**Background**

Small survey firms make 3D maps of towns, quarries and building sites. Pictures taken straight down miss the walls. These firms need a quadcopter for oblique photography that one person can carry, set up and repair in the field.

**Goals**

- At each photo point, take pictures 45 degrees down towards all four sides within 1 second.
- Repeat each viewing direction to 1 degree.
- Keep the craft out of the picture, and rotor vibration from blurring it.
- Fly 25 minutes on one battery.
- Record each exposure's position by RTK satellite, with a clear view of the sky above the battery.
- Let a broken piece of landing gear be changed in the field with one hex key.
- Let the camera unit come off without opening the electronics.

**Constraints**

- Volume: 120 a year.
- Parts cost: at most 3,500 US dollars a craft, with cameras and without battery.
- Take-off mass: at most 5.5 kg.
- Size with the propellers turning: within a square of 1,000 mm. Height: at most 450 mm.
- At least 40 mm of clear ground under the cameras.
- Camera: the 24-megapixel mapping camera that the firms already use. It weighs 230 g with its lens. The body is 59.8 x 59 x 30.5 mm, and the lens is 62 mm across and 24 mm long. A 1/4-20 thread sits in the back, on the lens axis. The picture reaches 30 degrees to each side of the axis along its long side and 21 degrees along its short side. The camera draws 3 W at 7.4 V.
- Battery: the firms' six-cell pack, 22.2 V, 16 Ah, 1.9 kg, 190 x 75 x 65 mm, with an XT90 connector.
- Use: outdoors in dry weather, with dust and morning dew.

**Design reasoning**

**Four views from two cameras**

Four fixed cameras would take all the views at once. They weigh only 920 g, so the mass limit allows them, but the cost aim does not welcome two extra cameras. One camera on a turning head needs three quarter turns per point. At 240 degrees a second, with 0.05 s to get up to speed, a quarter turn takes 90/240 + 0.05 = 0.43 s. Three take 1.3 s, which is too slow.

Two cameras looking to opposite sides need one quarter turn. That leaves over half a second for settling and exposure, so I take two.

**Rotors inside the square**

I expect 3.0 kg without battery, so 4.9 kg or 48 N at take-off. Fifteen-inch propellers (381 mm) on motors 355 mm from the centre sweep 502 + 381 = 883 mm. Eighteen-inch ones on motors 384 mm out would fill the 1,000 mm and cut ideal hover power by a sixth. They would need a fifth more torque for the same thrust, and the arms would flex 1.4 times as much.

By estimate the smaller size is enough. Ideal hover power is about 320 W, and at roughly half efficiency that is 600 W, or 27 A. Using 80% of the pack gives 16 x 0.8 / 27 = 0.47 h, or 28 minutes.

Each motor gives 25 N, twice the weight in all. In hover a rotor takes about 120 W at the shaft at 5,000 rpm, which is 0.23 N m against 0.35 rated. Full thrust needs about 0.48 against a peak of 0.57. Four motors at 24 A would draw 96 A, so the flight controller holds the total to the plug's 90 A.

**Laminate sheet and tube, and what stiffness costs**

At 120 craft a year the frame should need no tooling: flat plates routed from sheet, and sawn tubes. Woven carbon in epoxy has about 50 GPa. Phenolic laminate has about 7 GPa and 100 MPa in bending, but it is far cheaper and does not conduct. The cost aim speaks for phenolic, but the arms need the stiffness, so plates and tubes are carbon, with sheets of 1.5, 2 and 2.5 mm. The 2.5 mm sheet makes the top plate, which has a 66 x 104 opening under the battery hatch, and the leg plates.

The arm tube is 24 x 22. At the outer clamp's pin holes it carries 25 x 244 / 348 = 18 MPa. Even five times that at the holes' edges, 90 MPa, is well under a cautious 300. In phenolic the motor end would rise 25 x 241³ / (3 x 7,000 x 4,790) = 3.5 mm at full thrust, which is not stiff. Carbon brings this down to 3.5 x 7 / 50 = 0.5 mm.

**Holding the arms**

Two split aluminium clamps, 29 mm apart, grip each tube between the box's plates. The outer one takes 25 x 273 / 29 = 235 N. Spring pins key the tube so that the motor stays upright. At the outer end a slit aluminium collar carries two plates, 14 mm apart. The motor plate alone, at its wire slot, sees 25 x 26.5 / 14 = 47 MPa.

**Legs that stay out of the picture**

Skids under the box would stand close to the lenses. Four straight legs under the motors put the feet about 54 degrees off a lens axis. The lens rims end 47 mm above the ground.

The 9 x 7 leg is bonded on a 6.8 mm spigot. In phenolic the tube would break just below the spigot's end, at about 100 x 45.4 / 196.5 = 23 N sideways, and aluminium would do for the spigot. At 300 MPa the carbon leg can bring 69 N, and 69 x 226.5 / 30.9 = 506 MPa is beyond 6061. So the socket is 42CrMo4 at 34 HRC, good for about 900 MPa. Plate, socket, leg and foot form one spare on four screws.

**Turning the head**

The head is about 0.76 kg at some 50 mm radius, so 0.0019 kg m². Reaching 240 degrees a second in 0.05 s takes 0.16 N m. A standard metal-geared servo gives 0.6 rated and 1.8 peak.

Standing upright, the servo's case is 37 mm high. On its side it fits between plates 20 mm apart, which saves 17 mm of leg, so a pair of mitre gears turns the corner. A shim sets their play to 0.08 mm, or 0.08/12 rad = 0.4 degrees.

The hollow spindle runs in two 6804 bearings. The head weighs only 7.5 N; their 20 mm bore is there to leave room for an 8.5 mm hole for the camera lead, the lock nut's thread and a shoulder under the gear. A spacer between the inner rings takes the lock nut's clamping force, and a wave washer preloads the pair with 50 N.

A lead twisted at every point, say every 2 s, flexes 750 times in a flight. A six-circuit slip ring avoids that and lets the head turn endlessly.

**Keeping vibration out**

Six rubber balls, rated 200 g each, carry about 1.06 kg. The four hanging pillars are 5 mm thick and pass through 9 mm holes in the floating plate, so they keep it over the frame if a ball tears. A safety cord backs them up.

**Sky, battery and wiring**

The battery lies front to back on the deck between plug and mast, with its top at 325 mm. The satellite puck with its compass starts at 372 mm, on an aluminium seat. The RTK receiver has its own helical antenna at the deck's left edge. Screwed to the deck it would end at 311 mm, 14 mm below the battery's top, and the battery would hide low satellites on one side. So it stands on a mast of its own, with its foot at 387 mm, just above the puck, and its lead inside. That mast is a 12 x 10 tube, some 60 times as stiff as the puck's 4 x 3, bonded into the same turned flange at both ends.

A supply pair and a signal lead run inside each arm to a speed controller under the motor plate. The distribution board stands 3 mm above the floor over polyester film, because carbon conducts; its sockets' pins end 1.1 mm above the film. Live leads wear a second sleeve of heat-shrink wherever they pass a plate or tube, and before the first power-up a meter must show no path from the battery's plus to the frame. Cameras and servo plug in through a window in the belly.

**Making the pieces**

- Plates are routed in one set-up, so inside corners take the cutter's radius. Their edges are sealed with epoxy.
- Clamps, collars, cradles and posts are milled from 6061; the round metal pieces of neck and masts are turned.
- The plug's holder and seat are sintered from PA12.
- Feet and port covers are moulded in EPDM, because they must grip or snap.
- Motors, propellers, servo, bearings, dampers, radios and connectors are bought.

**Putting it together**

Each arm is built complete with motor and leg. The arm sockets and battery leads are soldered while the board is loose. The arms are laid on their pins in the lower clamp halves, then come upper halves, panels and the deck with its RTK mast, and 16 long screws close the box. The camera unit goes on from below: four screws, two plugs and the cord. The puck's mast, hatch, antennas and propellers follow.

**Check against the brief**

- Four views in 1 s: the turn takes 0.43 s; settling on the dampers is to be tested.
- Direction to 1 degree: gear play takes 0.4; servo and damper error are to be tested. The head doesn't level itself, so the craft's lean adds in full; if the degree counts from the ground, which the buyer must be asked, a levelled mount is needed.
- Craft out of the picture: the feet are clear, 54 degrees off against 35 at the picture's corner. Hanging, the whip aerial's tip would come within roughly 35 degrees of one lens axis, only 5 outside the reach of the picture's long side, so the aerial is turned up at its knuckle; to be tested.
- Blur: to be tested.
- 25 minutes: 28 calculated, or 26 at exactly half efficiency with 12 W for electronics and cameras; to be tested. A shortfall calls for the larger propellers.
- Sky above the battery: met. The puck starts 47 mm above it, and the RTK antenna 387 - 325 = 62 mm above it. Only the thin whip aerial, some 200 mm away, reaches past the RTK antenna's foot, to 416 mm. The 52 mm antenna ends at 387 + 52 = 439 mm. The RTK antenna itself hides about a twelfth of the horizon from the puck beside it; the puck serves the flight controller, not the exposure records. RTK recording and the puck's reception are to be tested.
- Leg change: met, four screws and one key.
- Camera unit off with the box shut: met, with the safety cord untied at the neck.
- Mass: met by estimate, 4.9 kg against 5.5.
- Swept square and height: met, 883 and 439 mm against 1,000 and 450.
- Ground clearance: met, 47 mm against 40, less 2 at most for the dampers.
- Camera and battery: both fit, 59.8 mm between covers 60 apart and 75 mm between plug holder and mast base 98 apart.
- Dust and dew: the power board's solder joints are sealed, but the box has open vents, and dew can corrode bare aluminium that touches carbon. The vents need screens, and the pan spindle and board spacers anodising; then to be tested.
- Cost: not costed. Two cameras instead of four and untooled plates serve it; carbon adds to it, so the parts must be priced against the 3,500 dollars before release.

Weak spots: the puck's slim 4 mm mast will sway. The RTK mast stands on an ear of the deck, which may let it shake with the rotors; to be tested. Both masts' natural frequencies must first be worked out, and kept clear of the rotors' 83 Hz. If the upright whip aerial worked loose and fell sideways, its tip would pass 164 mm from a motor's axis, 190.5 - 164 = 26 mm inside the propeller's sweep. So glue-lined heat-shrink, which isn't in the model yet, must bind its foot to the socket's nut, and its hold is checked before each flight. A landing that drifts can break a leg, or its plate. I estimate that a phenolic plate would go at about 18 N; carbon, at a cautious 300 MPa in bending, goes at about 18 x 300 / 100 = 54 N, but then more of the blow reaches the arm's pins. Whether the collar's grip and single pin hold 54 x 239 = 12,900 N mm is still to be worked out. A craft that falls, or tips over with its rotors turning, can hurt someone, so plates and tubes are carbon, at a higher price. The danger stays open: the firms must say whether they fly over people, which calls for a parachute. Carbon also blocks radio. All aerials reach outside the box, but control range and drifting landings are to be tested.

design.py (build123d, millimetres) builds the pieces and their assembly, and ends with product, the parts list, where each made piece names the folder of its shop programs. Its other words: bodies: what moves as one, the first standing still; joins: how the copies of a body hold; joints: a tree, each at 0 in the pose drawn; couples: gears, screws, belts and cables; cables: drawn only; order: each copy with the way it comes from, and how far; show: about six seconds of the product at work; carries: the load of its use; yearly: how many are made in a year; spec: the ratings, loads, sizes and flows of such a product; drives: what moves each axis; balances: it walks, flies, swims or balances; tolerances: datums, sizes and fits that matter, by piece. Part 1 of 3:

FILE: design.py
"""Survey quadcopter with a two-lens oblique camera that turns under it."""

from math import acos, cos, pi, radians, sin, sqrt, tan

from build123d import *


LAMINATE = "carbon fibre"  # 3K twill in epoxy, 50 GPa or more; plates laid 0/90 and 45, tubes roll-wrapped
ALLOY, LEG_STEEL = "aluminium 6061-T6", "alloy steel 42CrMo4"
DECK_T, THICK, THIN = 2.5, 2, 1.5  # the laminate sheets; the thickest is for the top plate, which the hatch opening weakens, and the leg plates
CLEAR = {2.5: 2.7, 3: 3.2}  # clearance holes
PITCH = {2.5: 0.45, 3: 0.5}
LEAD_IN = 0.3  # the chamfer at a bore's mouth
RELIEF = (0.8, 2)  # behind a turned thread: depth and width
SMA_D, SMA_PITCH, SMA_HOLE = 6.35, 25.4 / 36, 6.5  # SMA socket, 1/4-36 UNS
TRIPOD_D, TRIPOD_PITCH, TRIPOD_HOLE = 6.35, 25.4 / 20, 6.6  # camera thread, 1/4-20 UNC; the screw enters 4.5, as ISO 1222 asks

# Layout: sizes in brackets are length, width and height, or diameter and height
MOTOR_R, ARM_Z = 355, 239
ARM_ANGLES = (225, 315, 45, 135)  # front left, front right, rear right, rear left
BLADE_ANGLES = (135, 44, -41, 45)

# Centre box
BOX_HALF, BOX_CORNER, BOX_GAP = 93, 114, 30
FLOOR_Z, ROOF_Z = ARM_Z - BOX_GAP / 2, ARM_Z + BOX_GAP / 2
BELLY_Z, DECK_Z = FLOOR_Z - THICK, ROOF_Z + DECK_T
PANEL_OUT, PANEL_L, PANEL_H = 90, 115, BOX_GAP - 0.2
TAB_X, TAB_L, TAB_H, TAB_SLOT, TAB_CHAMFER = 29.5, 18, 3, 1.7, 0.8
VENT_FIRST, VENT_PITCH, VENT_L, VENT_W, VENT_LEAN = 11.5, 12.6, 16, 4, 17
BARREL, BARREL_HOLE, BEZEL, SMA_RISE = (8, 0.75, 7), 8.2, (9.5, 0.8), 4  # M8 x 0.75 panel fittings
FITTING_L, PANEL_NUT = 12, (10, 2)
PILLAR_D, PILLAR_X, PILLAR_Y, STUD = 5, 45, 46, 6  # studs, and the pillars inside the box
OPENING, OPENING_R = (66, 104), 10  # under the hatch
HATCH_WAIST, HATCH_W, HATCH_L, HATCH_EAR = 76, 112, 116, 24
STRAP_X, STRAP_SLOT = 26, (52, 4.5)
HATCH_HOLES = [(x, y) for x in (-34, -22, 22, 34) for y in (-48, 48)]
PAD, PAD_X = (18, 108, 1.5), 10
HELIX_AT, HELIX_EAR = (-102.5, -40), 13
HELIX_TUBE, HELIX_FLANGE, HELIX_CUP, HELIX_BOLT = (12, 10), (24, 3), (14.5, 6), 9  # the RTK antenna's mast; an SMA socket's hexagon fits its bore
CORD_ANCHOR = (-20, -8)

# Arms
TUBE_D, TUBE_BORE, TUBE_START, TUBE_L = 24, 22, 76, 240  # bore and ends
CLAMP_R, CLAMP_T, CLAMP_W, CLAMP_BOLT, CLAMP_GAP, CLAMP_HOLE = (82, 111), 6, 36, 15, 0.4, 2.9
PIN_D, PIN_L, PIN_WALL, PIN_HOLE = 2, 4, 0.4, 2.1  # spring pins key the collar and each clamp half to the tube
DOWEL_L, PIN_TIP, PIN_PLAY = 6, TUBE_BORE / 2 - 0.3, 0.2  # the lower halves' pins also dowel them to the bottom plate
COLLAR_START, COLLAR_L, RING_D, RING_W = 284, 39.5, 27, 7.5
COLLAR_BLOCK, COLLAR_STEP = 26.5, 33.5  # where the block begins, and where its ring ends
SOCKET_D, SOCKET_DEPTH = TUBE_D + 0.1, TUBE_START + TUBE_L - COLLAR_START  # the stock tube slides in
BAR_H, BAR_Y, EAR_Y, EAR_BOLT, EAR_SEAT = 9, 15.5, 18.5, 15.3, 5.2
EAR_SINK = 0.5  # the clamp screws' seats lie below the ears' top
SLIT_W, SLIT_L, SLIT_SAW = 1, 17, 63  # the side bars, which carry the leg's twist to the clamp, are solid beyond the slit
RECESS, RECESS_X, WIRE_HOLE, COLLAR_CORNER = (5.5, 9, 2), 31.5, 11.5, 2.2  # an XT30 plug passes the wire hole
POD_W, POD_GAP, POD_START, POD_END = 35, 14, 311, 381.5
POD_BOLT_R, POD_BOLT_Y, POD_THREAD, POD_SPACER_D = (320.5, 378), 14, 4.8, 4.5
POD_FLOOR, POD_ROOF = ARM_Z - POD_GAP / 2, ARM_Z + POD_GAP / 2
PHASE_R, PHASE_SLOT, TIP_R, TIP_SLOT = 328.5, (14, 5), 376.5, (12, 3)
ESC, ESC_R = (46, 26, 7.5), 349
ESC_TAPE, ESC_TAPE_R = (10, 20, 3), (337, MOTOR_R)  # it hangs under the motor plate, clear of the screw heads and the leg
ESC_Z = POD_ROOF - ESC_TAPE[2] - ESC[2]
LEG_PLATE_T = DECK_T
LEG_PLATE_Z = POD_FLOOR - LEG_PLATE_T
LEG_R, LEG_D, LEG_BORE, LEG_END = 351, 9, 7, 6  # bore and ends
LEG_FLANGE, LEG_PILOT, LEG_BOLT_R = (20, 3), (8, 1.8), 7.3  # under the leg plate
LEG_SPIGOT, LEG_FILLET = (LEG_BORE - 0.2, 30), 1  # quenched and tempered steel, bonded into the leg with epoxy
LEG_L = LEG_PLATE_Z - LEG_FLANGE[1] - LEG_FILLET - LEG_END
FOOT_D, FOOT_H, FOOT_RIM, FOOT_WAIST, FOOT_BORE = 17, 25, 14.5, 12, LEG_D - 0.6

# Motors and propellers
MOTOR_Z, MOTOR_D, MOTOR_H, MOTOR_BOLT_R, MOTOR_RELIEF = POD_ROOF + THICK, 46, 30, 12.5, 9
BELL_LOW, BELL_SEAM, SEAT_D, SHAFT_D, SPOKES = 7, 21.5, 18, 4, 5
STATOR_D, STATOR_H, STATOR_Z, TEETH, MAGNETS, STATOR_BORE = 41, 12, 8.5, 18, 24, 14
TOOTH_W, AIR_GAP, MAGNET_GAP, FLUX_RING_T = 2.4, 0.25, 1.5, 1.25  # the magnets fill the room between the air gap and the steel ring
MOTOR_BEARING, MOTOR_BEARING_Z = (4, 9, 4), (1.6, 18)
PROP_HUB, PROP_BOLT, CAP, CAP_BORE, CAP_CHAMFER = (20, 2), 6, (18.5, 2), SHAFT_D + 0.1, 0.4
BLADE = [  # radius, leading edge (y, z), trailing edge (y, z), thickness
    (4, 8, 0, -8, 0, 1.7), (13, 7.5, 0, -7.5, -0.2, 1.9), (23, 7.5, 0, -8, -1.2, 2.2), (33, 9, 0.4, -11, -3.5, 2.4),
    (44, 12, 1.8, -16, -6.3, 2.6), (57, 15.5, 3.3, -19.5, -7.5, 2.7), (73, 16, 3.3, -20, -7, 2.6), (97, 14.5, 2.3, -18.5, -5.5, 2.2),
    (130, 11.5, 1.7, -15, -3.6, 1.7), (162, 9, 1.3, -12.5, -2.3, 1.3), (182, 6.5, 1, -11.5, -1.5, 1.1), (190.5, 4.5, 0.6, -3, -0.3, 0.8)]

# Deck fittings
MAST_X, MAST_D, MAST_BORE, MAST_TOP = -71, 4, 3, 371
BASE_FLANGE, BASE_BOLT, BASE_H, BASE_THREAD = (28, 3), 10.5, 17, (12, 1)
BASE_LUG, BASE_HUB, BASE_BLEND = 8, 15, 5.5
BASE_BORE, MAST_HOLE = 8, 8.5  # the plug of the puck's lead passes both
FERRULE_D, FERRULE_COLLAR, FERRULE_DOWN, FERRULE_UP = 6, (10.6, 3.5), 6, 12.5
KEY_FLAT, KEY_PLAY, KEY_H, KEY_RUN_OUT = 3, 0.05, 2.5, 0.3  # a flat on the collar meets a tooth on the base: the compass seats at one heading
MAST_SOCKET, NUT_BORE, NUT_THREAD = MAST_D + 0.1, FERRULE_D + 0.2, 14.2
NUT_D, NUT_TIP, NUT_LIFT, NUT_BARREL, NUT_H = 14, 8.5, 4.5, 14.5, 25  # the barrel is knurled
MAST_START = DECK_Z + BASE_H - FERRULE_DOWN + 1
SEAT_HUB, SEAT_DISC = (7, 6.5), (24, 1.5)
PUCK_D, PUCK_H, PUCK_Z = 50, 14, MAST_TOP + SEAT_DISC[1]
PLUG_X, PLUG, PLUG_FLANGE, PLUG_PINS = 59.5, (20.5, 10, 20), (22, 13, 2), 11  # XT90
PLUG_GRIP, PLUG_GRIP_Z = (16, 0.4, 11), 13
HOLDER, HOLDER_EARS, HOLDER_BOLT = (24.6, 16, 4.5), (37.5, 13, 3.2), 15.3
PLUG_WINDOW, PLUG_SEAT, INSERT = (23, 14), (9, 6), (4, 5)  # the top plate lifts off over the wired plug
SEAT_LEG, SEAT_PEG = 4.5, (2, 3.5)  # the seat stands in the power board until the deck is on

# Avionics
POWER_BOARD, POWER_X, POWER_BOLTS, POWER_LIFT = (58, 72, 1.6), 55, (49, 63), 3
POWER_Z = FLOOR_Z + POWER_LIFT
BOARD_TOP = POWER_Z + POWER_BOARD[2]
INSULATOR, SPACER_D = (62, 76, 0.5), 6
BATTERY_PADS = [(PLUG_X - POWER_X + side * PLUG_PINS / 2, 0) for side in (-1, 1)]
PEG_HOLES = [(PLUG_X - POWER_X + side * HOLDER_BOLT, 0) for side in (-1, 1)]
XT30, XT30_PINS, XT30_SHOULDER, XT30_TONGUE, XT30_CONTACT, XT30_LEAD = (10.2, 5.2, 18.5), 5, 4, 6, 2, 16  # XT30U, mated
OUTLETS = [(-11.5, -29), (9.5, -29), (9.5, 29), (-11.5, 29)]
ESC_PADS = [[(x + side * XT30_PINS / 2, y) for side in (-1, 1)] for x, y in OUTLETS]
LEAD_HOLES = (4.4, 1.8)  # for 6 square millimetres, and for an XT30's pins
SOCKET, SOCKET_PITCH, SOCKET_H = (4.5, 10, 1), 13, 4.3  # JST GH
SLIM_PLUG = (2.8, 7)  # JST SH, six ways: 7.5 across its corners
COAX_SOCKET = (4, 3)  # MMCX
POWER_PORTS = {"controller": (-24.5, SOCKET_PITCH), "signals": (-24.5, -SOCKET_PITCH)}
BELLY_PORT_X, BELLY_PORTS, BELLY_WINDOW = 24.8, {"cameras": 5.5, "servo": -9.5}, (9, 32)  # the payload plugs in from below
LATCH_PITCH, LATCH_H = 2.5, 9.5  # JST XA
TRAY, TRAY_BOLTS, TRAY_LIFT = (40, 80), (28, 70), 10
TRAY_Z = FLOOR_Z + TRAY_LIFT
GEL, GEL_PITCH, AUTOPILOT = (12, 12, 3), (24, 32), (40, 60, 13)
AUTOPILOT_Z = TRAY_Z + THIN + GEL[2]
RTK, RTK_AT, RTK_PORT, RTK_COAX = (30, 50, 12), (-39, 0), 8, -6
RADIO, RADIO_AT, RADIO_COAX = (50, 26, 10), (4, 54), (18, -6.5)
RECEIVER, RECEIVER_AT, AERIAL_L = (34, 18, 8), (-14, -50), 31

# Damped mount
HANGER_L, DAMPER_H, DAMPER_D, DAMPER_HOLE = 30, 12, 15, 8
DAMPERS = [(52, -31), (52, 31), (-52, 31), (-52, -31), (31, -49), (-31, 49)]
FRAME_Z = BELLY_Z - HANGER_L - THICK
FLOAT_Z = FRAME_Z + THICK + DAMPER_H
MOUNT_X, MOUNT_Y, MOUNT_CORNER, FRAME_OPEN, FRAME_GATE = 60, 57, 73, 40.5, 22
CATCH_HOLE, GEAR_HOLE, GEAR_WINDOW, GEAR_WINDOW_Y = 9, 30.4, (19, 7), -11.5
GROMMET, GROMMET_HOLE, GROMMET_AT, CORD_AT = (21, 12, 2), 16, (36, -10), (-34, -8)  # flange, bore and lip

# Pan drive
POST = (7, 14.5, 20)
SERVO_Z, GEAR_DECK_Z = FLOAT_Z - POST[2] / 2, FLOAT_Z - POST[2] - THICK
SERVO_L, SERVO_W, SERVO_EARS, SERVO_EAR_T, SERVO_AXIS = 40.4, 19.7, 54.5, 2.5, 10.1
SERVO_UP, SERVO_DOWN, SERVO_BOSS, SPLINE, SERVO_HOLES = 10, 26.7, (13, 1.6), (5.9, 3.8), (49.5, 10)
MODULE, GEAR_TEETH, GEAR_FACE, GEAR_BACK, GEAR_HUB = 1, 24, 4, 13.5, 19.5  # mitre gears
BACKLASH, SHIM = 0.08, (20, 14, 0.5)  # the shim under the spindle's gear is chosen to give this play
SERVO_Y = -(GEAR_HUB + 0.5 + SERVO_BOSS[1] + SERVO_UP)
POST_X = [SERVO_AXIS - SERVO_L / 2 + side * SERVO_HOLES[0] / 2 for side in (-1, 1)]
POST_BOLT, POST_THREAD, EAR_THREAD, NECK_THREAD = 11.3, 7, 6.4, 5  # threads' depths
REAR_PILLARS = [(-18, 25), (18, 25)]
NECK_D, NECK_PILLAR_L, NECK_BOLT_R, NECK_BOLT_ANGLE, NECK_SEAM = 45, 15, 19.25, -105, 156
NECK_TOP = GEAR_DECK_Z - NECK_PILLAR_L - THICK
NECK_NOTCH = (4.5, 1.5, 2)
BEARING, BEARING_PRESS, WAVE_WASHER = (20, 32, 7), 0.01, (31.6, 26.4, 0.4, 1.6)  # 6804, and the washer that preloads the pair with 50 N
BEARING_Z, HOUSING_D, HOUSING_LIP, RING_BORE = (142, NECK_TOP - WAVE_WASHER[3] - BEARING[2]), 38, 1.5, 29
HEAD_TOP, DRUM_WALL, DRUM_GAP = 133, 2, 0.3
SPINDLE_FLANGE, SPINDLE_BOLT_R, SPINDLE_PILOT, SPINDLE_SHOULDER = (36, 4.5), 14.5, 14, 23
SPINDLE_THREAD, SPINDLE_NOSE, SPINDLE_BORE, SPINDLE_TOP, SPINDLE_FLAT = (20, 1), 14, 8.5, 184, 6.5
SPINDLE_Z = HEAD_TOP + DRUM_WALL
LOCK_NUT, LOCK_NUT_BOSS, LOCK_NUT_FLATS, GEAR_HUB_D, GRUB_RISE = (28, 9), 3.2, 24, 20, 3
SLIP_RING, SLIP_EARS, SLIP_BOLT, SLIP_ROTOR = (12.5, 18), (27, 7, 2), 10.5, (5, 8)  # 12.5 mm capsule
SLEEVE, SLEEVE_Z = (8.8, 4.8, 8), SPINDLE_TOP - 5  # turns the slip ring, and takes up its offset from the spindle

# Camera head: two square tubes at right angles, whose axes cross on the pan axis
VEE_Z, VEE_HALF, VEE_L, HEAD_HALF = 138, 31.5, 77, 29.5
CRADLE_AT, CRADLE_T, CRADLE_BOLT, COVER_BOLT = 33, 5, 20.3, 23
CRADLE_WINDOW, CRADLE_WINDOW_Y = (30, 11), 13.5
CAMERA_BOLT, CAMERA_DEPTH, CAMERA_PORT = (25, 11), CRADLE_AT - CRADLE_T / 2, (-10, 11.5)
SHOULDER_L, INNER_L, SWITCH_SLOT, SWITCH_AT = 37, 45.3, (15, 5), 13
CARD_SLOT, CARD_AT, PORT_AT = (26, 3), (-3.5, 25.5), (-3.5, 19)
PORT_COVER, PORT_PAD, PORT_PAD_X = (38, 8, 0.8), (6, 4, 1), 16
PORT, PORT_WELL = (25, 6.8), 1.5  # passes a USB Type-C plug's overmould of 12.35 x 6.5
PORT_GRIP, PORT_BEAD, PORT_WALL, TETHER = 0.2, (0.3, 1.2), 1.2, (2.1, 3)  # the cover's skirt, its bead, and its stud's neck and head
HEAD_BAR_X, HEAD_BAR, HEAD_BAR_LIP, HEAD_BAR_BOLT = 24.3, (7, 14), (12.5, 4), (24, 4.3)
LIP_BOLT_X, ROOF_HALF, HEAD_THREAD = 33.5, 49, 5.3
TRIGGER_BOARD, TRIGGER_BOLT_Y, CAMERA_SOCKET = (55, 34, 1.6), 13, (15, CAMERA_PORT[1])
HARNESS_HOLE, HARNESS_SOCKET = 9, (13, -9)
TRIGGER_Z = HEAD_TOP - THIN - HEAD_BAR[1] - TRIGGER_BOARD[2]
LENS_D, LENS_L, LENS_NOSE = 62, 16, (55, 8)
LENS_RIBS, HOOD_NOTCH, HOOD_NOTCH_ANGLE = 60, (1, 2, 5), 25
LENS_MOUNT = (46, 0.75, 4)  # thread, pitch and length

UP = (Align.CENTER, Align.CENTER, Align.MIN)
DOWN = (Align.CENTER, Align.CENTER, Align.MAX)


def corners(x, y):
    return [(x, -y), (x, y), (-x, y), (-x, -y)]


def polar(r, angle):
    return r * cos(radians(angle)), r * sin(radians(angle))


def circle_of(r, count, start=0):
    return [polar(r, start + 360 * k / count) for k in range(count)]


def on_arm(angle, r, across=0):
    return tuple(a + b for a, b in zip(polar(r, angle), polar(across, angle + 90)))


def on_vee(side, out, back):
    """A point of the head's face: so far out from a lens axis and back from the lens mount."""
    return side * (VEE_L - back + out) / sqrt(2), (back - VEE_L + out) / sqrt(2)


def octagon(x, y, corner):
    cut = corner * sqrt(2)
    return [(x, y0 := cut - x), (x0 := cut - y, y), (-x0, y), (-x, y0), (-x, -y0), (-x0, -y), (x0, -y), (x, -y0)]


def turned(outline):
    """A solid of revolution about z from its (radius, z) corners."""
    with BuildPart(mode=Mode.PRIVATE) as body:
        with BuildSketch(Plane.XZ):
            Polygon(*outline, align=None)
        revolve(axis=Axis.Z)
    return body.part


def bored(d, top, bottom):
    """The corners of a through bore from top to bottom, with a lead-in at each mouth."""
    return [(d / 2 + LEAD_IN, top), (d / 2, top - LEAD_IN), (d / 2, bottom + LEAD_IN), (d / 2 + LEAD_IN, bottom)]


def holes(places, d):
    """Round holes in the sketch that is being drawn."""
    add([Pos(*place) * Face(Wire.make_circle(d / 2)) for place in places], mode=Mode.SUBTRACT)


def tapped(d, depth):
    """A blind thread below z = 0, with two pitches of core hole under it."""
    core, end = (d - PITCH[d]) / 2, depth + 2 * PITCH[d]
    add(turned([(0, 0), (d / 2, 0), (d / 2, -depth), (core, -depth), (core, -end), (0, -end - 0.6 * core)]), mode=Mode.SUBTRACT)


CLAMP_BOLTS = [on_arm(a, r, side * CLAMP_BOLT) for a in ARM_ANGLES for r in CLAMP_R for side in (-1, 1)]
CLAMP_DOWELS = [on_arm(a, r) for a in ARM_ANGLES for r in CLAMP_R]
PILLARS = corners(PILLAR_X, PILLAR_Y)
TAB_SLOTS = [Rot(0, 0, a) * Pos(side * TAB_X, PANEL_OUT - THIN / 2) for a in (0, 90, 180, 270) for side in (-1, 1)]
MAST_BOLTS = [(MAST_X + side * BASE_BOLT, 0) for side in (-1, 1)]
HELIX_BOLTS = [(HELIX_AT[0] + x, HELIX_AT[1] + y) for x, y in circle_of(HELIX_BOLT, 3, 180)]
HOLDER_BOLTS = [(PLUG_X + side * HOLDER_BOLT, 0) for side in (-1, 1)]
POWER_HOLES = corners(POWER_BOLTS[0] / 2, POWER_BOLTS[1] / 2)
POWER_SCREWS = [(POWER_X + x, y) for x, y in POWER_HOLES]
TRAY_SCREWS = corners(TRAY_BOLTS[0] / 2, TRAY_BOLTS[1] / 2)
POD_BOLTS = [(r - MOTOR_R, side * POD_BOLT_Y) for r in POD_BOLT_R for side in (-1, 1)]
MOTOR_BOLTS = circle_of(MOTOR_BOLT_R, 4, 45)
PROP_BOLTS = circle_of(PROP_BOLT, 2)
LEG_BOLTS = circle_of(LEG_BOLT_R, 3)
POST_BOLTS = [(x, SERVO_Y - POST_BOLT) for x in POST_X]
NECK_BOLTS = circle_of(NECK_BOLT_R, 4, NECK_BOLT_ANGLE)
SPINDLE_BOLTS = circle_of(SPINDLE_BOLT_R, 4, 45)
SLIP_BOLTS = circle_of(SLIP_BOLT, 2)
ROOF_BOLTS = corners(HEAD_BAR_X, HEAD_BAR_BOLT[0]) + circle_of(LIP_BOLT_X, 2)
TRIGGER_BOLTS = corners(HEAD_BAR_X, TRIGGER_BOLT_Y)
FACE_BOLTS = [on_vee(side, *at) for side in (-1, 1) for at in (CAMERA_BOLT, (CRADLE_BOLT, CRADLE_AT), (-CRADLE_BOLT, CRADLE_AT))]
FACE_BOLTS += [(side * HEAD_BAR_X, HEAD_TOP - THIN - HEAD_BAR[1] + HEAD_BAR_BOLT[1] - VEE_Z) for side in (-1, 1)]


# Centre box


def make_top_plate():
    with BuildPart() as plate:
        with BuildSketch() as flat:
            Polygon(*octagon(BOX_HALF, BOX_HALF, BOX_CORNER), align=None)
            with Locations(HELIX_AT):
                SlotCenterPoint((HELIX_EAR, 0), (0, 0), 2 * HELIX_EAR)
            fillet(flat.vertices().filter_by(lambda v: abs(v.X + BOX_HALF) < 0.01 and abs(v.Y - HELIX_AT[1]) < 2 * HELIX_EAR), 6)
            RectangleRounded(*OPENING, OPENING_R, mode=Mode.SUBTRACT)
            with Locations(*TAB_SLOTS):
                SlotCenterToCenter(TAB_L, TAB_SLOT, mode=Mode.SUBTRACT)
            with Locations((PLUG_X, 0)):
                RectangleRounded(*PLUG_WINDOW, 1.1, mode=Mode.SUBTRACT)
            holes(CLAMP_BOLTS + MAST_BOLTS + HELIX_BOLTS, CLEAR[2.5])
            holes(PILLARS + HOLDER_BOLTS, CLEAR[3])
            holes([HELIX_AT], SMA_HOLE)
            holes([(MAST_X, 0)], MAST_HOLE)
        extrude(amount=DECK_T)
    return plate.part


def make_bottom_plate():
    with BuildPart() as plate:
        with BuildSketch():
            Polygon(*octagon(BOX_HALF, BOX_HALF, BOX_CORNER), align=None)
            with Locations(*TAB_SLOTS):
                SlotCenterToCenter(TAB_L, TAB_SLOT, mode=Mode.SUBTRACT)
            with Locations((POWER_X + BELLY_PORT_X, 0)):
                RectangleRounded(*BELLY_WINDOW, 1.1, mode=Mode.SUBTRACT)
            holes(CLAMP_BOLTS + [CORD_ANCHOR], CLEAR[2.5])
            holes(CLAMP_DOWELS, PIN_HOLE)
            holes(PILLARS + POWER_SCREWS + TRAY_SCREWS, CLEAR[3])
        extrude(amount=THICK)
    return plate.part


def panel(hole, rise):
    with BuildPart() as plate:
        with BuildSketch() as flat:
            Rectangle(PANEL_L, PANEL_H)
            with GridLocations(2 * TAB_X, 0, 2, 1):
                Rectangle(TAB_L, PANEL_H + 2 * TAB_H)
            chamfer(flat.vertices().filter_by(lambda v: abs(v.Y) > (PANEL_H + TAB_H) / 2), TAB_CHAMFER)
            for x, y in corners(TAB_X, PANEL_H / 2):  # the cutter's relief beside each tab
                with Locations((x - TAB_L / 2 - 1.1, y), (x + TAB_L / 2 + 1.1, y)):
                    Circle(1.1, mode=Mode.SUBTRACT)
            for side in (-1, 1):
                with Locations(*[(side * (VENT_FIRST + k * VENT_PITCH), 0) for k in range(4)]):
                    SlotOverall(VENT_L, VENT_W, rotation=90 + side * VENT_LEAN, mode=Mode.SUBTRACT)
            holes([(0, rise)], hole)
        extrude(amount=THIN)
    return plate.part


def make_side_panel():
    return panel(BARREL_HOLE, 0)


def make_antenna_panel():
    return panel(SMA_HOLE, SMA_RISE)


def make_battery_hatch():
    with BuildPart() as hatch:
        with BuildSketch() as flat:
            Rectangle(HATCH_WAIST, HATCH_L)
            with GridLocations(0, HATCH_L - HATCH_EAR, 1, 2):
                Rectangle(HATCH_W, HATCH_EAR)
            fillet(flat.vertices(), 8)
            with GridLocations(2 * STRAP_X, 0, 2, 1):
                RectangleRounded(STRAP_SLOT[1], STRAP_SLOT[0], 1.5, mode=Mode.SUBTRACT)
            holes(PILLARS + HATCH_HOLES, CLEAR[3])
        extrude(amount=THICK)
    return hatch.part


def make_battery_pad():
    with BuildPart() as pad:
        with BuildSketch():
            RectangleRounded(*PAD[:2], 2)
        extrude(amount=PAD[2])
    return pad.part


def make_controller_tray():
    with BuildPart() as tray:
        with BuildSketch():
            RectangleRounded(*TRAY, 5)
            holes(TRAY_SCREWS, CLEAR[3])
        extrude(amount=THIN)
    return tray.part


def make_controller_pad():
    with BuildPart() as pad:
        with BuildSketch():
            RectangleRounded(*GEL[:2], 1)
        extrude(amount=GEL[2])
    return pad.part


def make_power_board():
    with BuildPart() as board:
        with BuildSketch():
            RectangleRounded(*POWER_BOARD[:2], 3)
            holes(POWER_HOLES, CLEAR[3])
            holes(BATTERY_PADS, LEAD_HOLES[0])
            holes([pad for pair in ESC_PADS for pad in pair], LEAD_HOLES[1])
            holes(PEG_HOLES, CLEAR[2.5])
        extrude(amount=POWER_BOARD[2])
    return board.part


def make_board_insulator():
    with BuildPart() as sheet:
        with BuildSketch() as flat:
            Rectangle(*INSULATOR[:2])
            with Locations((BELLY_PORT_X - BELLY_WINDOW[0] / 2, 0)):
                Rectangle(INSULATOR[0], BELLY_WINDOW[1], align=(Align.MIN, Align.CENTER), mode=Mode.SUBTRACT)
            fillet(flat.vertices(), 1.5)
            holes(POWER_HOLES, SPACER_D + 0.5)
        extrude(amount=INSULATOR[2])
    return sheet.part


def make_plug_holder():
    with BuildPart() as holder:
        with BuildSketch():
            RectangleRounded(*HOLDER[:2], 1.5)
        extrude(amount=HOLDER[2])
        with BuildSketch():
            RectangleRounded(*HOLDER_EARS[:2], 3.5)
            holes(circle_of(HOLDER_BOLT, 2), 3.4)
        extrude(amount=HOLDER_EARS[2])
        Box(PLUG[0] + 0.4, PLUG[1] + 0.4, HOLDER[2], align=UP, mode=Mode.SUBTRACT)
        Box(PLUG_FLANGE[0] + 0.4, PLUG_FLANGE[1] + 0.4, PLUG_FLANGE[2] + 0.1, align=UP, mode=Mode.SUBTRACT)
    return holder.part


def make_plug_seat():
    """Lies under the top plate at z = 0; it takes the push on the plug, and keeps the live pins off the laminate."""
    with BuildPart() as seat:
        with BuildSketch():
            RectangleRounded(*HOLDER[:2], 1.5)
            SlotCenterToCenter(2 * HOLDER_BOLT, PLUG_SEAT[0])
            holes(circle_of(HOLDER_BOLT, 2), INSERT[0])
        extrude(amount=-PLUG_SEAT[1])
        with BuildSketch():
            RectangleRounded(PLUG_WINDOW[0] - 0.6, PLUG_WINDOW[1] - 0.6, 1.1)
        extrude(amount=DECK_T)
        chamfer(seat.edges().group_by(Axis.Z)[-1], LEAD_IN)
        with BuildSketch():
            SlotCenterToCenter(PLUG_PINS, 8)
        extrude(amount=PLUG_SEAT[1], both=True, mode=Mode.SUBTRACT)
        leg = ROOF_Z - PLUG_SEAT[1] - BOARD_TOP - 0.3
        with Locations(*[(x, y, -PLUG_SEAT[1]) for x, y in circle_of(HOLDER_BOLT, 2)]):
            Cylinder(SEAT_LEG / 2, leg, align=DOWN)
            Cylinder(SEAT_PEG[0] / 2, leg + SEAT_PEG[1], align=DOWN)
    return seat.part


# Arms


def clamp_outline():
    with BuildSketch(mode=Mode.PRIVATE) as flat:
        with Locations((0, CLAMP_GAP / 2)):
            Rectangle(CLAMP_W, (BOX_GAP - CLAMP_GAP) / 2, align=(Align.CENTER, Align.MIN))
        Circle(TUBE_D / 2, mode=Mode.SUBTRACT)
    return flat.sketch


def make_root_clamp():
    """Half a clamp: the tube's axis is z, and the plate lies on its +y face."""
    with BuildPart() as clamp:
        extrude(clamp_outline(), CLAMP_T / 2, both=True)
        with Locations(Plane((0, BOX_GAP / 2, 0), (1, 0, 0), (0, 1, 0))):
            with GridLocations(2 * CLAMP_BOLT, 0, 2, 1):
                CounterSinkHole(CLAMP_HOLE / 2, CLAMP_HOLE / 2 + LEAD_IN, counter_sink_angle=90)
            Hole(PIN_D / 2)
    return clamp.part


ROOT_PIN_HOLES = [(r - TUBE_START, d) for r, d in zip(CLAMP_R, (PIN_HOLE, PIN_HOLE + PIN_PLAY))]
COLLAR_PIN_X = COLLAR_START + RING_W / 2 - TUBE_START


def make_arm_tube():
    with BuildPart() as tube:
        with BuildSketch(Plane.YZ):
            Circle(TUBE_D / 2)
            Circle(TUBE_BORE / 2, mode=Mode.SUBTRACT)
        extrude(amount=TUBE_L)
        for x, d in ROOT_PIN_HOLES:
            with Locations((x, 0, 0)):
                Hole(d / 2)
        with Locations((COLLAR_PIN_X, 0, 0)):
            Cylinder(PIN_HOLE / 2, TUBE_D, align=DOWN, mode=Mode.SUBTRACT)
    return tube.part


def collar_ring(width, height):
    with BuildSketch(mode=Mode.PRIVATE) as ring:
        Circle(RING_D / 2)
        Rectangle(width, height)
        fillet(ring.vertices().filter_by(lambda v: abs(v.center().length - RING_D / 2) < 0.01 and abs(v.Y) > 1), COLLAR_CORNER)
    return ring.sketch


def collar_recess():
    with BuildSketch(mode=Mode.PRIVATE) as flat:
        RectangleRounded(*RECESS[:2], 1.2)
    return flat.sketch


def make_pod_collar():
    """Two rings and two side bars round the tube, which lies along x; the pod's plates screw to its block."""
    with BuildPart() as collar:
        for start, length, width, height in ((0, RING_W, 2 * EAR_Y, BAR_H), (COLLAR_BLOCK, COLLAR_STEP - COLLAR_BLOCK, POD_W, POD_GAP)):
            with BuildSketch(Plane.YZ.offset(start)):
                add(collar_ring(width, height))
            extrude(amount=length)
        with Locations((COLLAR_STEP, 0, 0)):
            Box(COLLAR_L - COLLAR_STEP, POD_W, POD_GAP, align=(Align.MIN, Align.CENTER, Align.CENTER))
        with Locations((RING_W, 0, 0)):
            Box(COLLAR_BLOCK - RING_W, 2 * BAR_Y, BAR_H, align=(Align.MIN, Align.CENTER, Align.CENTER))
        with Locations(Plane.YZ):
            Cylinder(SOCKET_D / 2, SOCKET_DEPTH, align=UP, mode=Mode.SUBTRACT)
            Cone(SOCKET_D / 2 + LEAD_IN, SOCKET_D / 2, LEAD_IN, align=UP, mode=Mode.SUBTRACT)
            Cylinder(WIRE_HOLE / 2, COLLAR_L, align=UP, mode=Mode.SUBTRACT)
        Box(2 * SLIT_L, 2 * EAR_Y, SLIT_W, mode=Mode.SUBTRACT)
        for side in (-1, 1):
            with BuildSketch(Plane.XZ.offset(side * POD_W / 2)):
                with Locations((RECESS_X, 0)):
                    add(collar_recess())
            extrude(amount=-side * RECESS[2], mode=Mode.SUBTRACT)
            with Locations((RING_W / 2, side * EAR_BOLT)):
                Cylinder(CLEAR[2.5] / 2, BAR_H / 2, align=UP, mode=Mode.SUBTRACT)
                Cylinder(2.5 / 2, BAR_H / 2, align=DOWN, mode=Mode.SUBTRACT)
            with Locations((RING_W / 2, side * EAR_BOLT, BAR_H / 2 - EAR_SINK)):
                Cylinder(EAR_SEAT / 2, RING_D, align=UP, mode=Mode.SUBTRACT)
            with Locations(*[Plane((POD_BOLT_R[0] - COLLAR_START, side * POD_BOLT_Y, up * POD_GAP / 2), z_dir=(0, 0, up)) for up in (-1, 1)]):
                tapped(2.5, POD_THREAD)
        with Locations((RING_W / 2, 0)):
            Cylinder(PIN_D / 2, RING_D, align=DOWN, mode=Mode.SUBTRACT)
    return collar.part


def pod_outline():
    with BuildSketch(mode=Mode.PRIVATE) as flat:
        with Locations(((POD_START + POD_END) / 2 - MOTOR_R, 0)):
            Rectangle(POD_END - POD_START, POD_W)
        with Locations((COLLAR_START - MOTOR_R, 0)):
            Rectangle(2 * COLLAR_STEP + 0.6, RING_D + 1, mode=Mode.SUBTRACT)
        fillet(flat.vertices(), 1.5)
        with Locations((TIP_R - MOTOR_R, 0)):
            SlotOverall(*TIP_SLOT, rotation=90, mode=Mode.SUBTRACT)
        holes(POD_BOLTS, CLEAR[2.5])
    return flat.sketch


def make_motor_plate():
    with BuildPart() as plate:
        with BuildSketch():
            add(pod_outline())
            holes(MOTOR_BOLTS, CLEAR[3])
            holes([(0, 0)], MOTOR_RELIEF)
            with Locations((PHASE_R - MOTOR_R, 0)):
                SlotOverall(*PHASE_SLOT, rotation=90, mode=Mode.SUBTRACT)
        extrude(amount=THICK)
    return plate.part


def make_leg_plate():
    with BuildPart() as plate:
        with BuildSketch():
            add(pod_outline())
            with Locations((LEG_R - MOTOR_R, 0)):
                Circle(LEG_PILOT[0] / 2 + 0.05, mode=Mode.SUBTRACT)
                holes(LEG_BOLTS, CLEAR[2.5])
        extrude(amount=LEG_PLATE_T)
    return plate.part


def leg_socket_outline():
    """The leg plate lies on z = 0."""
    (flange, high), (spigot, long), (pilot, rise) = LEG_FLANGE, LEG_SPIGOT, LEG_PILOT
    end = -high - long
    return [(0, end), (spigot / 2 - 0.5, end), (spigot / 2, end + 0.5), (spigot / 2, -high), (flange / 2, -high), (flange / 2, 0),
            (pilot / 2, 0), (pilot / 2, rise - LEAD_IN), (pilot / 2 - LEAD_IN, rise), (0, rise)]


def make_leg_socket():
    with BuildPart() as socket:
        add(turned(leg_socket_outline()))
        root = socket.faces().filter_by(Plane.XY).sort_by(Axis.Z)[1].inner_wires()[0]
        fillet(root.edges(), LEG_FILLET)
        with Locations(*LEG_BOLTS):
            Cylinder(2.5 / 2, LEG_FLANGE[1], align=DOWN, mode=Mode.SUBTRACT)
    return socket.part


def tube(outside, bore, length):
    with BuildPart() as piece:
        with BuildSketch():
            Circle(outside / 2)
            Circle(bore / 2, mode=Mode.SUBTRACT)
        extrude(amount=length)
    return piece.part


def make_leg():
    return tube(LEG_D, LEG_BORE, LEG_L)


def make_foot():
    rim, waist, bore = FOOT_RIM / 2, FOOT_WAIST / 2, FOOT_BORE / 2
    with BuildPart() as foot:
        with BuildSketch(Plane.XZ):
            with BuildLine():
                Line((0, 0), (rim - 1, 0))
                ThreePointArc((rim - 1, 0), (rim, 1.5), (waist, 3.5))
                ThreePointArc((waist, 3.5), (FOOT_D / 2, 12), (waist, 20.5))
                ThreePointArc((waist, 20.5), (rim, 22.8), (waist, FOOT_H - 0.5))
                Polyline((waist, FOOT_H - 0.5), (bore + 0.5, FOOT_H), (bore, FOOT_H - 0.5), (bore, LEG_END), (0, LEG_END), (0, 0))
            make_face()
        revolve(axis=Axis.Z)
    return foot.part


def make_hub_cap():
    with BuildPart() as cap:
        Cylinder(CAP[0] / 2, CAP[1], align=UP)
        chamfer(cap.edges().sort_by(Axis.Z)[-1], CAP_CHAMFER)
        Hole(CAP_BORE / 2)
        with Locations(*PROP_BOLTS):
            Hole(CLEAR[3] / 2)
    return cap.part


# GNSS mast


def base_lugs():
    with BuildSketch(mode=Mode.PRIVATE) as flat:
        Circle(BASE_HUB / 2)
        SlotOverall(BASE_FLANGE[0], BASE_LUG)
        fillet(flat.vertices().filter_by(lambda v: abs(v.Y) > 1 and abs(v.X) < BASE_HUB / 2), BASE_BLEND)
    return flat.sketch


def mast_stem_outline():
    high, stem, key = BASE_FLANGE[1], BASE_THREAD[0] / 2, FERRULE_COLLAR[0] / 2
    return [(stem - RELIEF[0], high), (stem - RELIEF[0], high + RELIEF[1]), (stem, high + RELIEF[1]), (stem, BASE_H - stem + key), (key, BASE_H), (key, BASE_H + KEY_H)]


def make_mast_base():
    with BuildPart() as base:
        extrude(base_lugs(), BASE_FLANGE[1])
        add(turned([(0, BASE_FLANGE[1]), *mast_stem_outline(), (0, BASE_H + KEY_H)]))
        top, *bore, mouth = bored(BASE_BORE, BASE_H + KEY_H, 0)
        add(turned([(0, top[1]), top, *bore, mouth, (0, 0)]), mode=Mode.SUBTRACT)
        with Locations((0, KEY_FLAT + KEY_PLAY, BASE_H)):
            Box(BASE_THREAD[0], BASE_THREAD[0], KEY_H, align=(Align.CENTER, Align.MAX, Align.MIN), mode=Mode.SUBTRACT)
        with Locations(*circle_of(BASE_BOLT, 2)):
            Cylinder(2.5 / 2, BASE_FLANGE[1], align=UP, mode=Mode.SUBTRACT)
    return base.part


NUT_SHOULDER = BASE_H + FERRULE_COLLAR[1] - NUT_LIFT


def mast_nut_outline():
    return [(NUT_D / 2 - 0.3, 0), (NUT_D / 2, 0.3), (NUT_D / 2, NUT_BARREL), (NUT_TIP / 2, NUT_H)]


def make_mast_nut():
    """A union nut: its shoulder draws the ferrule's collar down on the base."""
    thread, core, bore = BASE_THREAD[0] / 2, (BASE_THREAD[0] - BASE_THREAD[1]) / 2, NUT_BORE / 2
    with BuildPart() as nut:
        add(turned([(thread, LEAD_IN), (thread + LEAD_IN, 0), *mast_nut_outline(), (bore, NUT_H), (bore, NUT_SHOULDER), (core, NUT_SHOULDER), (core, NUT_THREAD), (thread, NUT_THREAD)]))
    return nut.part


def ferrule_outline():
    spigot, r, (collar, high) = BASE_BORE / 2 - 0.03, FERRULE_D / 2 - 0.03, FERRULE_COLLAR
    return [(spigot - 0.5, -FERRULE_DOWN), (spigot, 0.5 - FERRULE_DOWN), (spigot, 0), (collar / 2, 0), (collar / 2, high), (r, high),
            (r, FERRULE_UP - 0.3), (r - 0.3, FERRULE_UP)]


def make_mast_ferrule():
    with BuildPart() as ferrule:
        add(turned(ferrule_outline() + bored(MAST_SOCKET, FERRULE_UP, -FERRULE_DOWN)))
        with Locations((0, KEY_FLAT, -KEY_RUN_OUT)):
            Box(FERRULE_COLLAR[0], FERRULE_COLLAR[0], FERRULE_UP, align=(Align.CENTER, Align.MIN, Align.MIN), mode=Mode.SUBTRACT)
    return ferrule.part


def make_mast():
    return tube(MAST_D, MAST_BORE, PUCK_Z - MAST_START)


def puck_seat_outline():
    (hub, long), (disc, high) = SEAT_HUB, SEAT_DISC
    return [(hub / 2 - 0.3, -long), (hub / 2, 0.3 - long), (hub / 2, 0), (disc / 2, 0), (disc / 2, high)]


def make_puck_seat():
    with BuildPart() as seat:
        add(turned(puck_seat_outline() + bored(MAST_SOCKET, SEAT_DISC[1], -SEAT_HUB[1])))
    return seat.part


def make_rtk_mast():
    return tube(*HELIX_TUBE, HELIX_Z - DECK_Z - HELIX_FLANGE[1])


def make_rtk_flange():
    """Its cup holds an end of the RTK mast; the lower one is screwed to the deck, and the upper one carries the antenna socket."""
    (flange, high), (cup, deep), hole, seat = HELIX_FLANGE, HELIX_CUP, SMA_HOLE / 2, HELIX_TUBE[0] / 2 + 0.05
    with BuildPart() as piece:
        add(turned([(hole, 0), (flange / 2, 0), (flange / 2, high), (cup / 2, high), (cup / 2, high + deep), (seat, high + deep), (seat, high), (hole, high)]))
        with Locations(*circle_of(HELIX_BOLT, 3, 180)):
            Cylinder(2.5 / 2, high, align=UP, mode=Mode.SUBTRACT)
    return piece.part


# Damped mount and pan drive


def make_damper_frame():
    with BuildPart() as frame:
        with BuildSketch() as flat:
            Polygon(*octagon(MOUNT_X, MOUNT_Y, MOUNT_CORNER), align=None)
            Rectangle(2 * FRAME_OPEN, 2 * FRAME_OPEN, mode=Mode.SUBTRACT)
            with Locations((-FRAME_OPEN, 0)):
                Rectangle(FRAME_OPEN + FRAME_GATE, 2 * MOUNT_Y, align=(Align.MIN, Align.MAX), mode=Mode.SUBTRACT)
            fillet(flat.vertices(), 4)
            holes(DAMPERS, DAMPER_HOLE)
            holes(PILLARS, CLEAR[3])
        extrude(amount=THICK)
    return frame.part


def make_floating_plate():
    with BuildPart() as plate:
        with BuildSketch() as flat:
            Polygon(*octagon(MOUNT_X, MOUNT_Y, MOUNT_CORNER), align=None)
            fillet(flat.vertices(), 4)
            holes(DAMPERS, DAMPER_HOLE)
            holes(PILLARS, CATCH_HOLE)
            with Locations((0, GEAR_WINDOW_Y)):
                RectangleRounded(*GEAR_WINDOW, 1.1, mode=Mode.SUBTRACT)
            holes([(0, 0)], SLIP_RING[0] + 0.2)
            holes([GROMMET_AT], GROMMET_HOLE)
            holes([CORD_AT], 5)
            holes(REAR_PILLARS, CLEAR[3])
            holes(POST_BOLTS + SLIP_BOLTS, CLEAR[2.5])
        extrude(amount=THICK)
    return plate.part


def make_gear_deck():
    left, right, front = POST_X[0] - POST[0] / 2, POST_X[1] + POST[0] / 2, SERVO_Y - POST[1] - 1
    side, rear = NECK_BOLT_R + 5.5, REAR_PILLARS[1][1] + 5
    with BuildPart() as deck:
        with BuildSketch() as flat:
            Polygon((left, front), (right, front), (side, -side), (side, rear), (-side, rear), (-side, 2 - side), (left, SERVO_Y + 1), align=None)
            fillet(flat.vertices(), 3)
            holes([(0, 0)], GEAR_HOLE)
            holes(NECK_BOLTS + REAR_PILLARS, CLEAR[3])
            holes(POST_BOLTS, CLEAR[2.5])
        extrude(amount=THICK)
    return deck.part


def make_servo_post():
    """The servo's ear lies on y = 0."""
    with BuildPart() as post:
        Box(*POST, align=(Align.CENTER, Align.MAX, Align.CENTER))
        for side in (-1, 1):
            with Locations(Plane((0, -POST_BOLT, side * POST[2] / 2), z_dir=(0, 0, side))):
                tapped(2.5, POST_THREAD)
            with Locations(Plane((0, 0, side * SERVO_HOLES[1] / 2), z_dir=(0, 1, 0))):
                tapped(3, EAR_THREAD)
    return post.part


def make_neck_plate():
    with BuildPart() as plate:
        with BuildSketch():
            Circle(NECK_D / 2 + 0.5)
            holes([(0, 0)], RING_BORE)
            holes(NECK_BOLTS, CLEAR[3])
        extrude(amount=THICK)
    return plate.part


HOUSING_SEAT, HOUSING_RING = BEARING_Z[0] - NECK_TOP, NECK_SEAM - NECK_TOP
HOUSING_END, HOUSING_STEP = HOUSING_SEAT - HOUSING_LIP + 0.3, HOUSING_SEAT + BEARING[2]


def housing_outline():
    return [(HOUSING_D / 2 - 0.5, HOUSING_END), (HOUSING_D / 2, HOUSING_END + 0.5), (HOUSING_D / 2, HOUSING_RING), (NECK_D / 2 - 0.3, HOUSING_RING),
            (NECK_D / 2, HOUSING_RING + 0.3), (NECK_D / 2, 0)]


def housing_bore():
    """The lower bearing is pressed down to the lip; the upper one slides."""
    seat, tight = BEARING[1] / 2, (BEARING[1] - BEARING_PRESS) / 2
    return [(seat + 0.5, 0), (seat, -0.5), (seat, HOUSING_STEP + 1), (tight, HOUSING_STEP), (tight, HOUSING_SEAT), (RING_BORE / 2, HOUSING_SEAT), (RING_BORE / 2, HOUSING_END)]


def neck_notch():
    with BuildSketch(mode=Mode.PRIVATE) as flat:
        with Locations((0, -NECK_D / 2)):
            RectangleRounded(NECK_NOTCH[0], 2 * NECK_NOTCH[1], 1.2)
    return flat.sketch


def make_neck_housing():
    with BuildPart() as housing:
        add(turned(housing_outline() + housing_bore()))
        with Locations(*NECK_BOLTS):
            tapped(3, NECK_THREAD)
        extrude(neck_notch(), -NECK_NOTCH[2], mode=Mode.SUBTRACT)
    return housing.part


SPACER = (SPINDLE_SHOULDER, BEARING[0] + 0.1, BEARING_Z[1] - BEARING_Z[0] - BEARING[2])


def make_bearing_spacer():
    """Lies between the inner rings: the lock nut's 6 N m clamp these on the spindle's shoulder, and none of it passes the balls."""
    outside, bore, length = SPACER
    with BuildPart() as spacer:
        add(turned([(outside / 2, 0), (outside / 2, length), *bored(bore, length, 0)]))
    return spacer.part


DRUM_H = NECK_SEAM - DRUM_GAP - HEAD_TOP


def drum_bore():
    cup, pilot = NECK_D / 2 - DRUM_WALL, SPINDLE_PILOT / 2
    return [(cup + LEAD_IN, DRUM_H), (cup, DRUM_H - LEAD_IN), (cup, DRUM_WALL), (pilot + LEAD_IN, DRUM_WALL), (pilot, DRUM_WALL - LEAD_IN), (pilot, 0)]


def drum_outline():
    return [(NECK_D / 2, 0), (NECK_D / 2, DRUM_H - 0.3), (NECK_D / 2 - 0.3, DRUM_H)]


def make_neck_drum():
    with BuildPart() as drum:
        add(turned(drum_outline() + drum_bore()))
        with Locations(*SPINDLE_BOLTS):
            Cylinder(CLEAR[2.5] / 2, DRUM_WALL, align=UP, mode=Mode.SUBTRACT)
    return drum.part


NUT_Z = BEARING_Z[1] + BEARING[2]
SPINDLE_RELIEF = [NUT_Z - SPINDLE_Z + side * RELIEF[1] / 2 for side in (-1, 1)]
SPINDLE_STEP, SPINDLE_END = SERVO_Z - GEAR_HUB - SHIM[2] - SPINDLE_Z, SPINDLE_TOP - SPINDLE_Z
SPINDLE_FLAT_Z = SPINDLE_STEP + 1


def spindle_outline():
    pilot, low, (flange, high) = SPINDLE_PILOT / 2 - 0.05, -DRUM_WALL - THIN, SPINDLE_FLANGE
    seat, nose, shoulder = BEARING[0] / 2, SPINDLE_NOSE / 2 - 0.01, BEARING_Z[0] - SPINDLE_Z
    return [(pilot - 0.4, low), (pilot, low + 0.4), (pilot, 0), (flange / 2, 0), (flange / 2, high), (SPINDLE_SHOULDER / 2, high),
            (SPINDLE_SHOULDER / 2, shoulder), (seat, shoulder), (seat, SPINDLE_RELIEF[0]), (seat - RELIEF[0], SPINDLE_RELIEF[0]),
            (seat - RELIEF[0], SPINDLE_RELIEF[1]), (seat, SPINDLE_RELIEF[1]), (seat, SPINDLE_STEP - 0.7), (seat - 0.7, SPINDLE_STEP),
            (nose, SPINDLE_STEP), (nose, SPINDLE_END - 0.4), (nose - 0.4, SPINDLE_END)]


def make_pan_spindle():
    outline = spindle_outline()
    with BuildPart() as spindle:
        add(turned(outline + bored(SPINDLE_BORE, SPINDLE_END, outline[0][1])))
        with Locations(*SPINDLE_BOLTS):
            Cylinder(2.5 / 2, SPINDLE_FLANGE[1], align=UP, mode=Mode.SUBTRACT)
        with Locations((SPINDLE_FLAT, 0, SPINDLE_FLAT_Z)):  # the flat for the set screw
            Box(2, SPINDLE_NOSE, SPINDLE_END, align=(Align.MIN, Align.CENTER, Align.MIN), mode=Mode.SUBTRACT)
    return spindle.part

def lock_nut_outline():
    d, high = LOCK_NUT
    return [(SPINDLE_SHOULDER / 2, 0), (SPINDLE_SHOULDER / 2, LOCK_NUT_BOSS), (d / 2, LOCK_NUT_BOSS), (d / 2, high - 0.5), (d / 2 - 0.5, high)]


def make_lock_nut():
    bore = SPINDLE_THREAD[0] / 2
    with BuildPart() as nut:
        add(turned([(bore, LEAD_IN), (bore + LEAD_IN, 0), *lock_nut_outline(), (bore, LOCK_NUT[1])]))
        with Locations((0, 0, LOCK_NUT_BOSS)):
            with GridLocations(0, LOCK_NUT_FLATS + 4, 1, 2):
                Box(LOCK_NUT[0], 4, LOCK_NUT[1], align=UP, mode=Mode.SUBTRACT)
    return nut.part


# Camera head


def make_head_roof():
    with BuildPart() as roof:
        with BuildSketch():
            Rectangle(2 * ROOF_HALF, 2 * HEAD_HALF - 0.2)
            holes([(0, 0)], SPINDLE_PILOT)
            holes(ROOF_BOLTS + SPINDLE_BOLTS, CLEAR[2.5])
        extrude(amount=THIN)
    return roof.part


def on_left_face(out, back):
    return Pos(*on_vee(-1, out, back)) * Rot(0, 0, -45)


def make_face_plate():
    top = HEAD_TOP - VEE_Z
    half = [(VEE_HALF * sqrt(2) - top, top), on_vee(1, VEE_HALF, 0), on_vee(1, -VEE_HALF, 0)]
    with BuildPart() as plate:
        with BuildSketch() as flat:
            Polygon(*[(-x, y) for x, y in half], (0, -VEE_HALF * sqrt(2)), *half[::-1], align=None)
            fillet(flat.vertices().filter_by(lambda v: abs(v.X) < 0.01), 1.1)  # the cutter's radius
            with Locations(on_left_face(*CARD_AT)):
                RectangleRounded(*CARD_SLOT, 1.1, mode=Mode.SUBTRACT)
            with Locations(on_left_face(*PORT_AT)):
                RectangleRounded(*PORT, 1.1, mode=Mode.SUBTRACT)
                holes([(-PORT_PAD_X, 0)], TETHER[0])
            holes(FACE_BOLTS, CLEAR[2.5])
        extrude(amount=THIN)
    return plate.part


def port_skirt(swell):
    with BuildSketch(mode=Mode.PRIVATE) as flat:
        RectangleRounded(PORT[0] + 2 * swell, PORT[1] + 2 * swell, max(1.1 + swell, 0.5))
    return flat.sketch


def make_port_cover():
    """Lies on the face plate at z = 0. A nail goes under one pad; the stud under the other keeps the open cover on the plate."""
    (bead, deep), (neck, head), thick = PORT_BEAD, TETHER, PORT_COVER[2]
    with BuildPart() as cover:
        with BuildSketch():
            RectangleRounded(*PORT_COVER[:2], 1.5)
            with Locations((PORT_PAD_X, 0)):
                Rectangle(*PORT_COVER[:2], align=(Align.MIN, Align.CENTER), mode=Mode.SUBTRACT)
        extrude(amount=thick)
        with BuildSketch(Plane.XY.offset(thick)):
            with GridLocations(2 * PORT_PAD_X, 0, 2, 1):
                RectangleRounded(*PORT_PAD[:2], 0.8)
        extrude(amount=PORT_PAD[2])
        extrude(port_skirt(PORT_GRIP / 2), -THIN)
        with BuildSketch(Plane.XY.offset(-THIN)):
            add(port_skirt(bead))
        extrude(amount=-deep, taper=25)
        with BuildSketch(Plane.XY.offset(-0.2)):
            add(port_skirt(-PORT_WALL))
        extrude(amount=-THIN - deep, mode=Mode.SUBTRACT)
        with Locations((-PORT_PAD_X, 0)):
            add(turned([(0, 0), (neck / 2, 0), (neck / 2, -THIN), (head / 2, -THIN), (neck / 2 - 0.3, -THIN - deep), (0, -THIN - deep)]))
    return cover.part


def cover(length, slot):
    """Runs back along x from the lens mount."""
    with BuildPart() as plate:
        with BuildSketch():
            Rectangle(length, 2 * HEAD_HALF - 0.2, align=(Align.MIN, Align.CENTER))
            holes([(CRADLE_AT, side * COVER_BOLT) for side in (-1, 1)], CLEAR[2.5])
            if slot:
                with Locations((SWITCH_AT, 0)):
                    SlotOverall(*slot, mode=Mode.SUBTRACT)
        extrude(amount=THIN)
    return plate.part


def make_shoulder_cover():
    return cover(SHOULDER_L, SWITCH_SLOT)


def make_inner_cover():
    return cover(INNER_L, None)


def make_head_bar():
    """An angle that ties roof, face plates and trigger board together; the roof lies on z = 0."""
    (wide, high), (lip, thick) = HEAD_BAR, HEAD_BAR_LIP
    with BuildPart() as bar:
        Box(wide, 2 * HEAD_HALF, high, align=DOWN)
        Box(lip, 2 * HEAD_HALF, thick, align=(Align.MIN, Align.CENTER, Align.MAX))
        with Locations((LIP_BOLT_X - HEAD_BAR_X, 0)):
            Cylinder(2.5 / 2, thick, align=DOWN, mode=Mode.SUBTRACT)
        for side in (-1, 1):
            with Locations(Plane((0, side * HEAD_BAR_BOLT[0], 0)), Plane((0, side * TRIGGER_BOLT_Y, -high), z_dir=(0, 0, -1)),
                           Plane((0, side * HEAD_HALF, HEAD_BAR_BOLT[1] - high), z_dir=(0, side, 0))):
                tapped(2.5, HEAD_THREAD)
    return bar.part


def make_camera_cradle():
    with BuildPart() as cradle:
        with BuildSketch():
            Rectangle(2 * (VEE_HALF - THIN), 2 * HEAD_HALF)
            with GridLocations(0, 2 * CRADLE_WINDOW_Y, 1, 2):
                RectangleRounded(*CRADLE_WINDOW, 3.5, mode=Mode.SUBTRACT)
            holes([(0, 0)], TRIPOD_HOLE)
        extrude(amount=CRADLE_T / 2, both=True)
        for a, b in corners(1, 1):
            with Locations(Plane((a * CRADLE_BOLT, b * HEAD_HALF, 0), z_dir=(0, b, 0)), Plane((a * (VEE_HALF - THIN), b * COVER_BOLT, 0), z_dir=(a, 0, 0))):
                tapped(2.5, HEAD_THREAD)
    return cradle.part


def make_trigger_board():
    with BuildPart() as board:
        with BuildSketch():
            RectangleRounded(*TRIGGER_BOARD[:2], 2)
            holes(TRIGGER_BOLTS, CLEAR[2.5])
            holes([(0, 0)], HARNESS_HOLE)
        extrude(amount=TRIGGER_BOARD[2])
    return board.part


# Bought: motor and propeller


def make_motor_base():
    hub, seat = STATOR_BORE / 2, MOTOR_BEARING[1] / 2
    low, top = MOTOR_BEARING_Z[0] + MOTOR_BEARING[2], MOTOR_BEARING_Z[1]
    with BuildPart() as base:
        add(turned([(seat, 0), (18, 0), (18.5, 3.6), (21.5, 5.4), (21.5, 6.3), (20, 6.3), (17.5, 4.8), (hub + 1, 4.8), (hub + 1, STATOR_Z), (hub, STATOR_Z),
                    (hub, top + MOTOR_BEARING[2]), (seat, top + MOTOR_BEARING[2]), (seat, top), (seat - 0.7, top), (seat - 0.7, low), (seat, low)]))
        with BuildSketch(Plane.XY.offset(0.8)):
            with PolarLocations(19, 4):
                RectangleRounded(14, 13, 2)
        extrude(amount=4.1, mode=Mode.SUBTRACT)
        with Locations(*MOTOR_BOLTS):
            Cylinder(3 / 2, 4.8, align=UP, mode=Mode.SUBTRACT)
    return base.part


def make_motor_stator():
    with BuildPart() as core:
        with BuildSketch(Plane.XY.offset(STATOR_Z)):
            Circle(STATOR_D / 2)
            Circle(STATOR_D / 2 - 1.3, mode=Mode.SUBTRACT)
            with PolarLocations(STATOR_D / 2, TEETH, 180 / TEETH):
                Rectangle(4, 1.8, mode=Mode.SUBTRACT)
            with PolarLocations(14.5, TEETH):
                Rectangle(10.5, TOOTH_W)
            Circle(10)
            Circle(STATOR_BORE / 2, mode=Mode.SUBTRACT)
        extrude(amount=STATOR_H)
    return core.part


def make_motor_windings():
    with BuildPart() as coils:
        with BuildSketch(Plane.XZ) as coil:
            low, top = STATOR_Z - 2.2, STATOR_Z + STATOR_H
            Polygon((10.4, low), (18.8, low), (18.8, top + 2.1), (14.5, top + 4), (10.4, top + 4), align=None)
            fillet(coil.vertices(), 1.5)
        revolve(axis=Axis.Z)
        with Locations((0, 0, STATOR_Z - 1)):
            with PolarLocations(15, TEETH, 180 / TEETH):
                Box(12, 0.8, 2 * STATOR_H, align=UP, mode=Mode.SUBTRACT)
        with Locations((0, 0, STATOR_Z)):
            with PolarLocations(15, TEETH):
                Box(12, TOOTH_W, STATOR_H, align=UP, mode=Mode.SUBTRACT)
    return coils.part


def make_motor_magnet_ring():
    with BuildPart() as ring:
        with BuildSketch(Plane.XY.offset(STATOR_Z)):
            Circle(MOTOR_D / 2 - 0.5)
            Circle(STATOR_D / 2 + AIR_GAP, mode=Mode.SUBTRACT)
            with PolarLocations(STATOR_D / 2, MAGNETS):
                Rectangle(MOTOR_D - STATOR_D, MAGNET_GAP, mode=Mode.SUBTRACT)
        extrude(amount=STATOR_H)
        r = MOTOR_D / 2
        add(turned([(r - FLUX_RING_T, BELL_LOW), (r - 0.4, BELL_LOW), (r, BELL_LOW + 0.6), (r, BELL_SEAM), (r - FLUX_RING_T, BELL_SEAM)]))
    return ring.part


GRUB_Z = MOTOR_H - 4.5
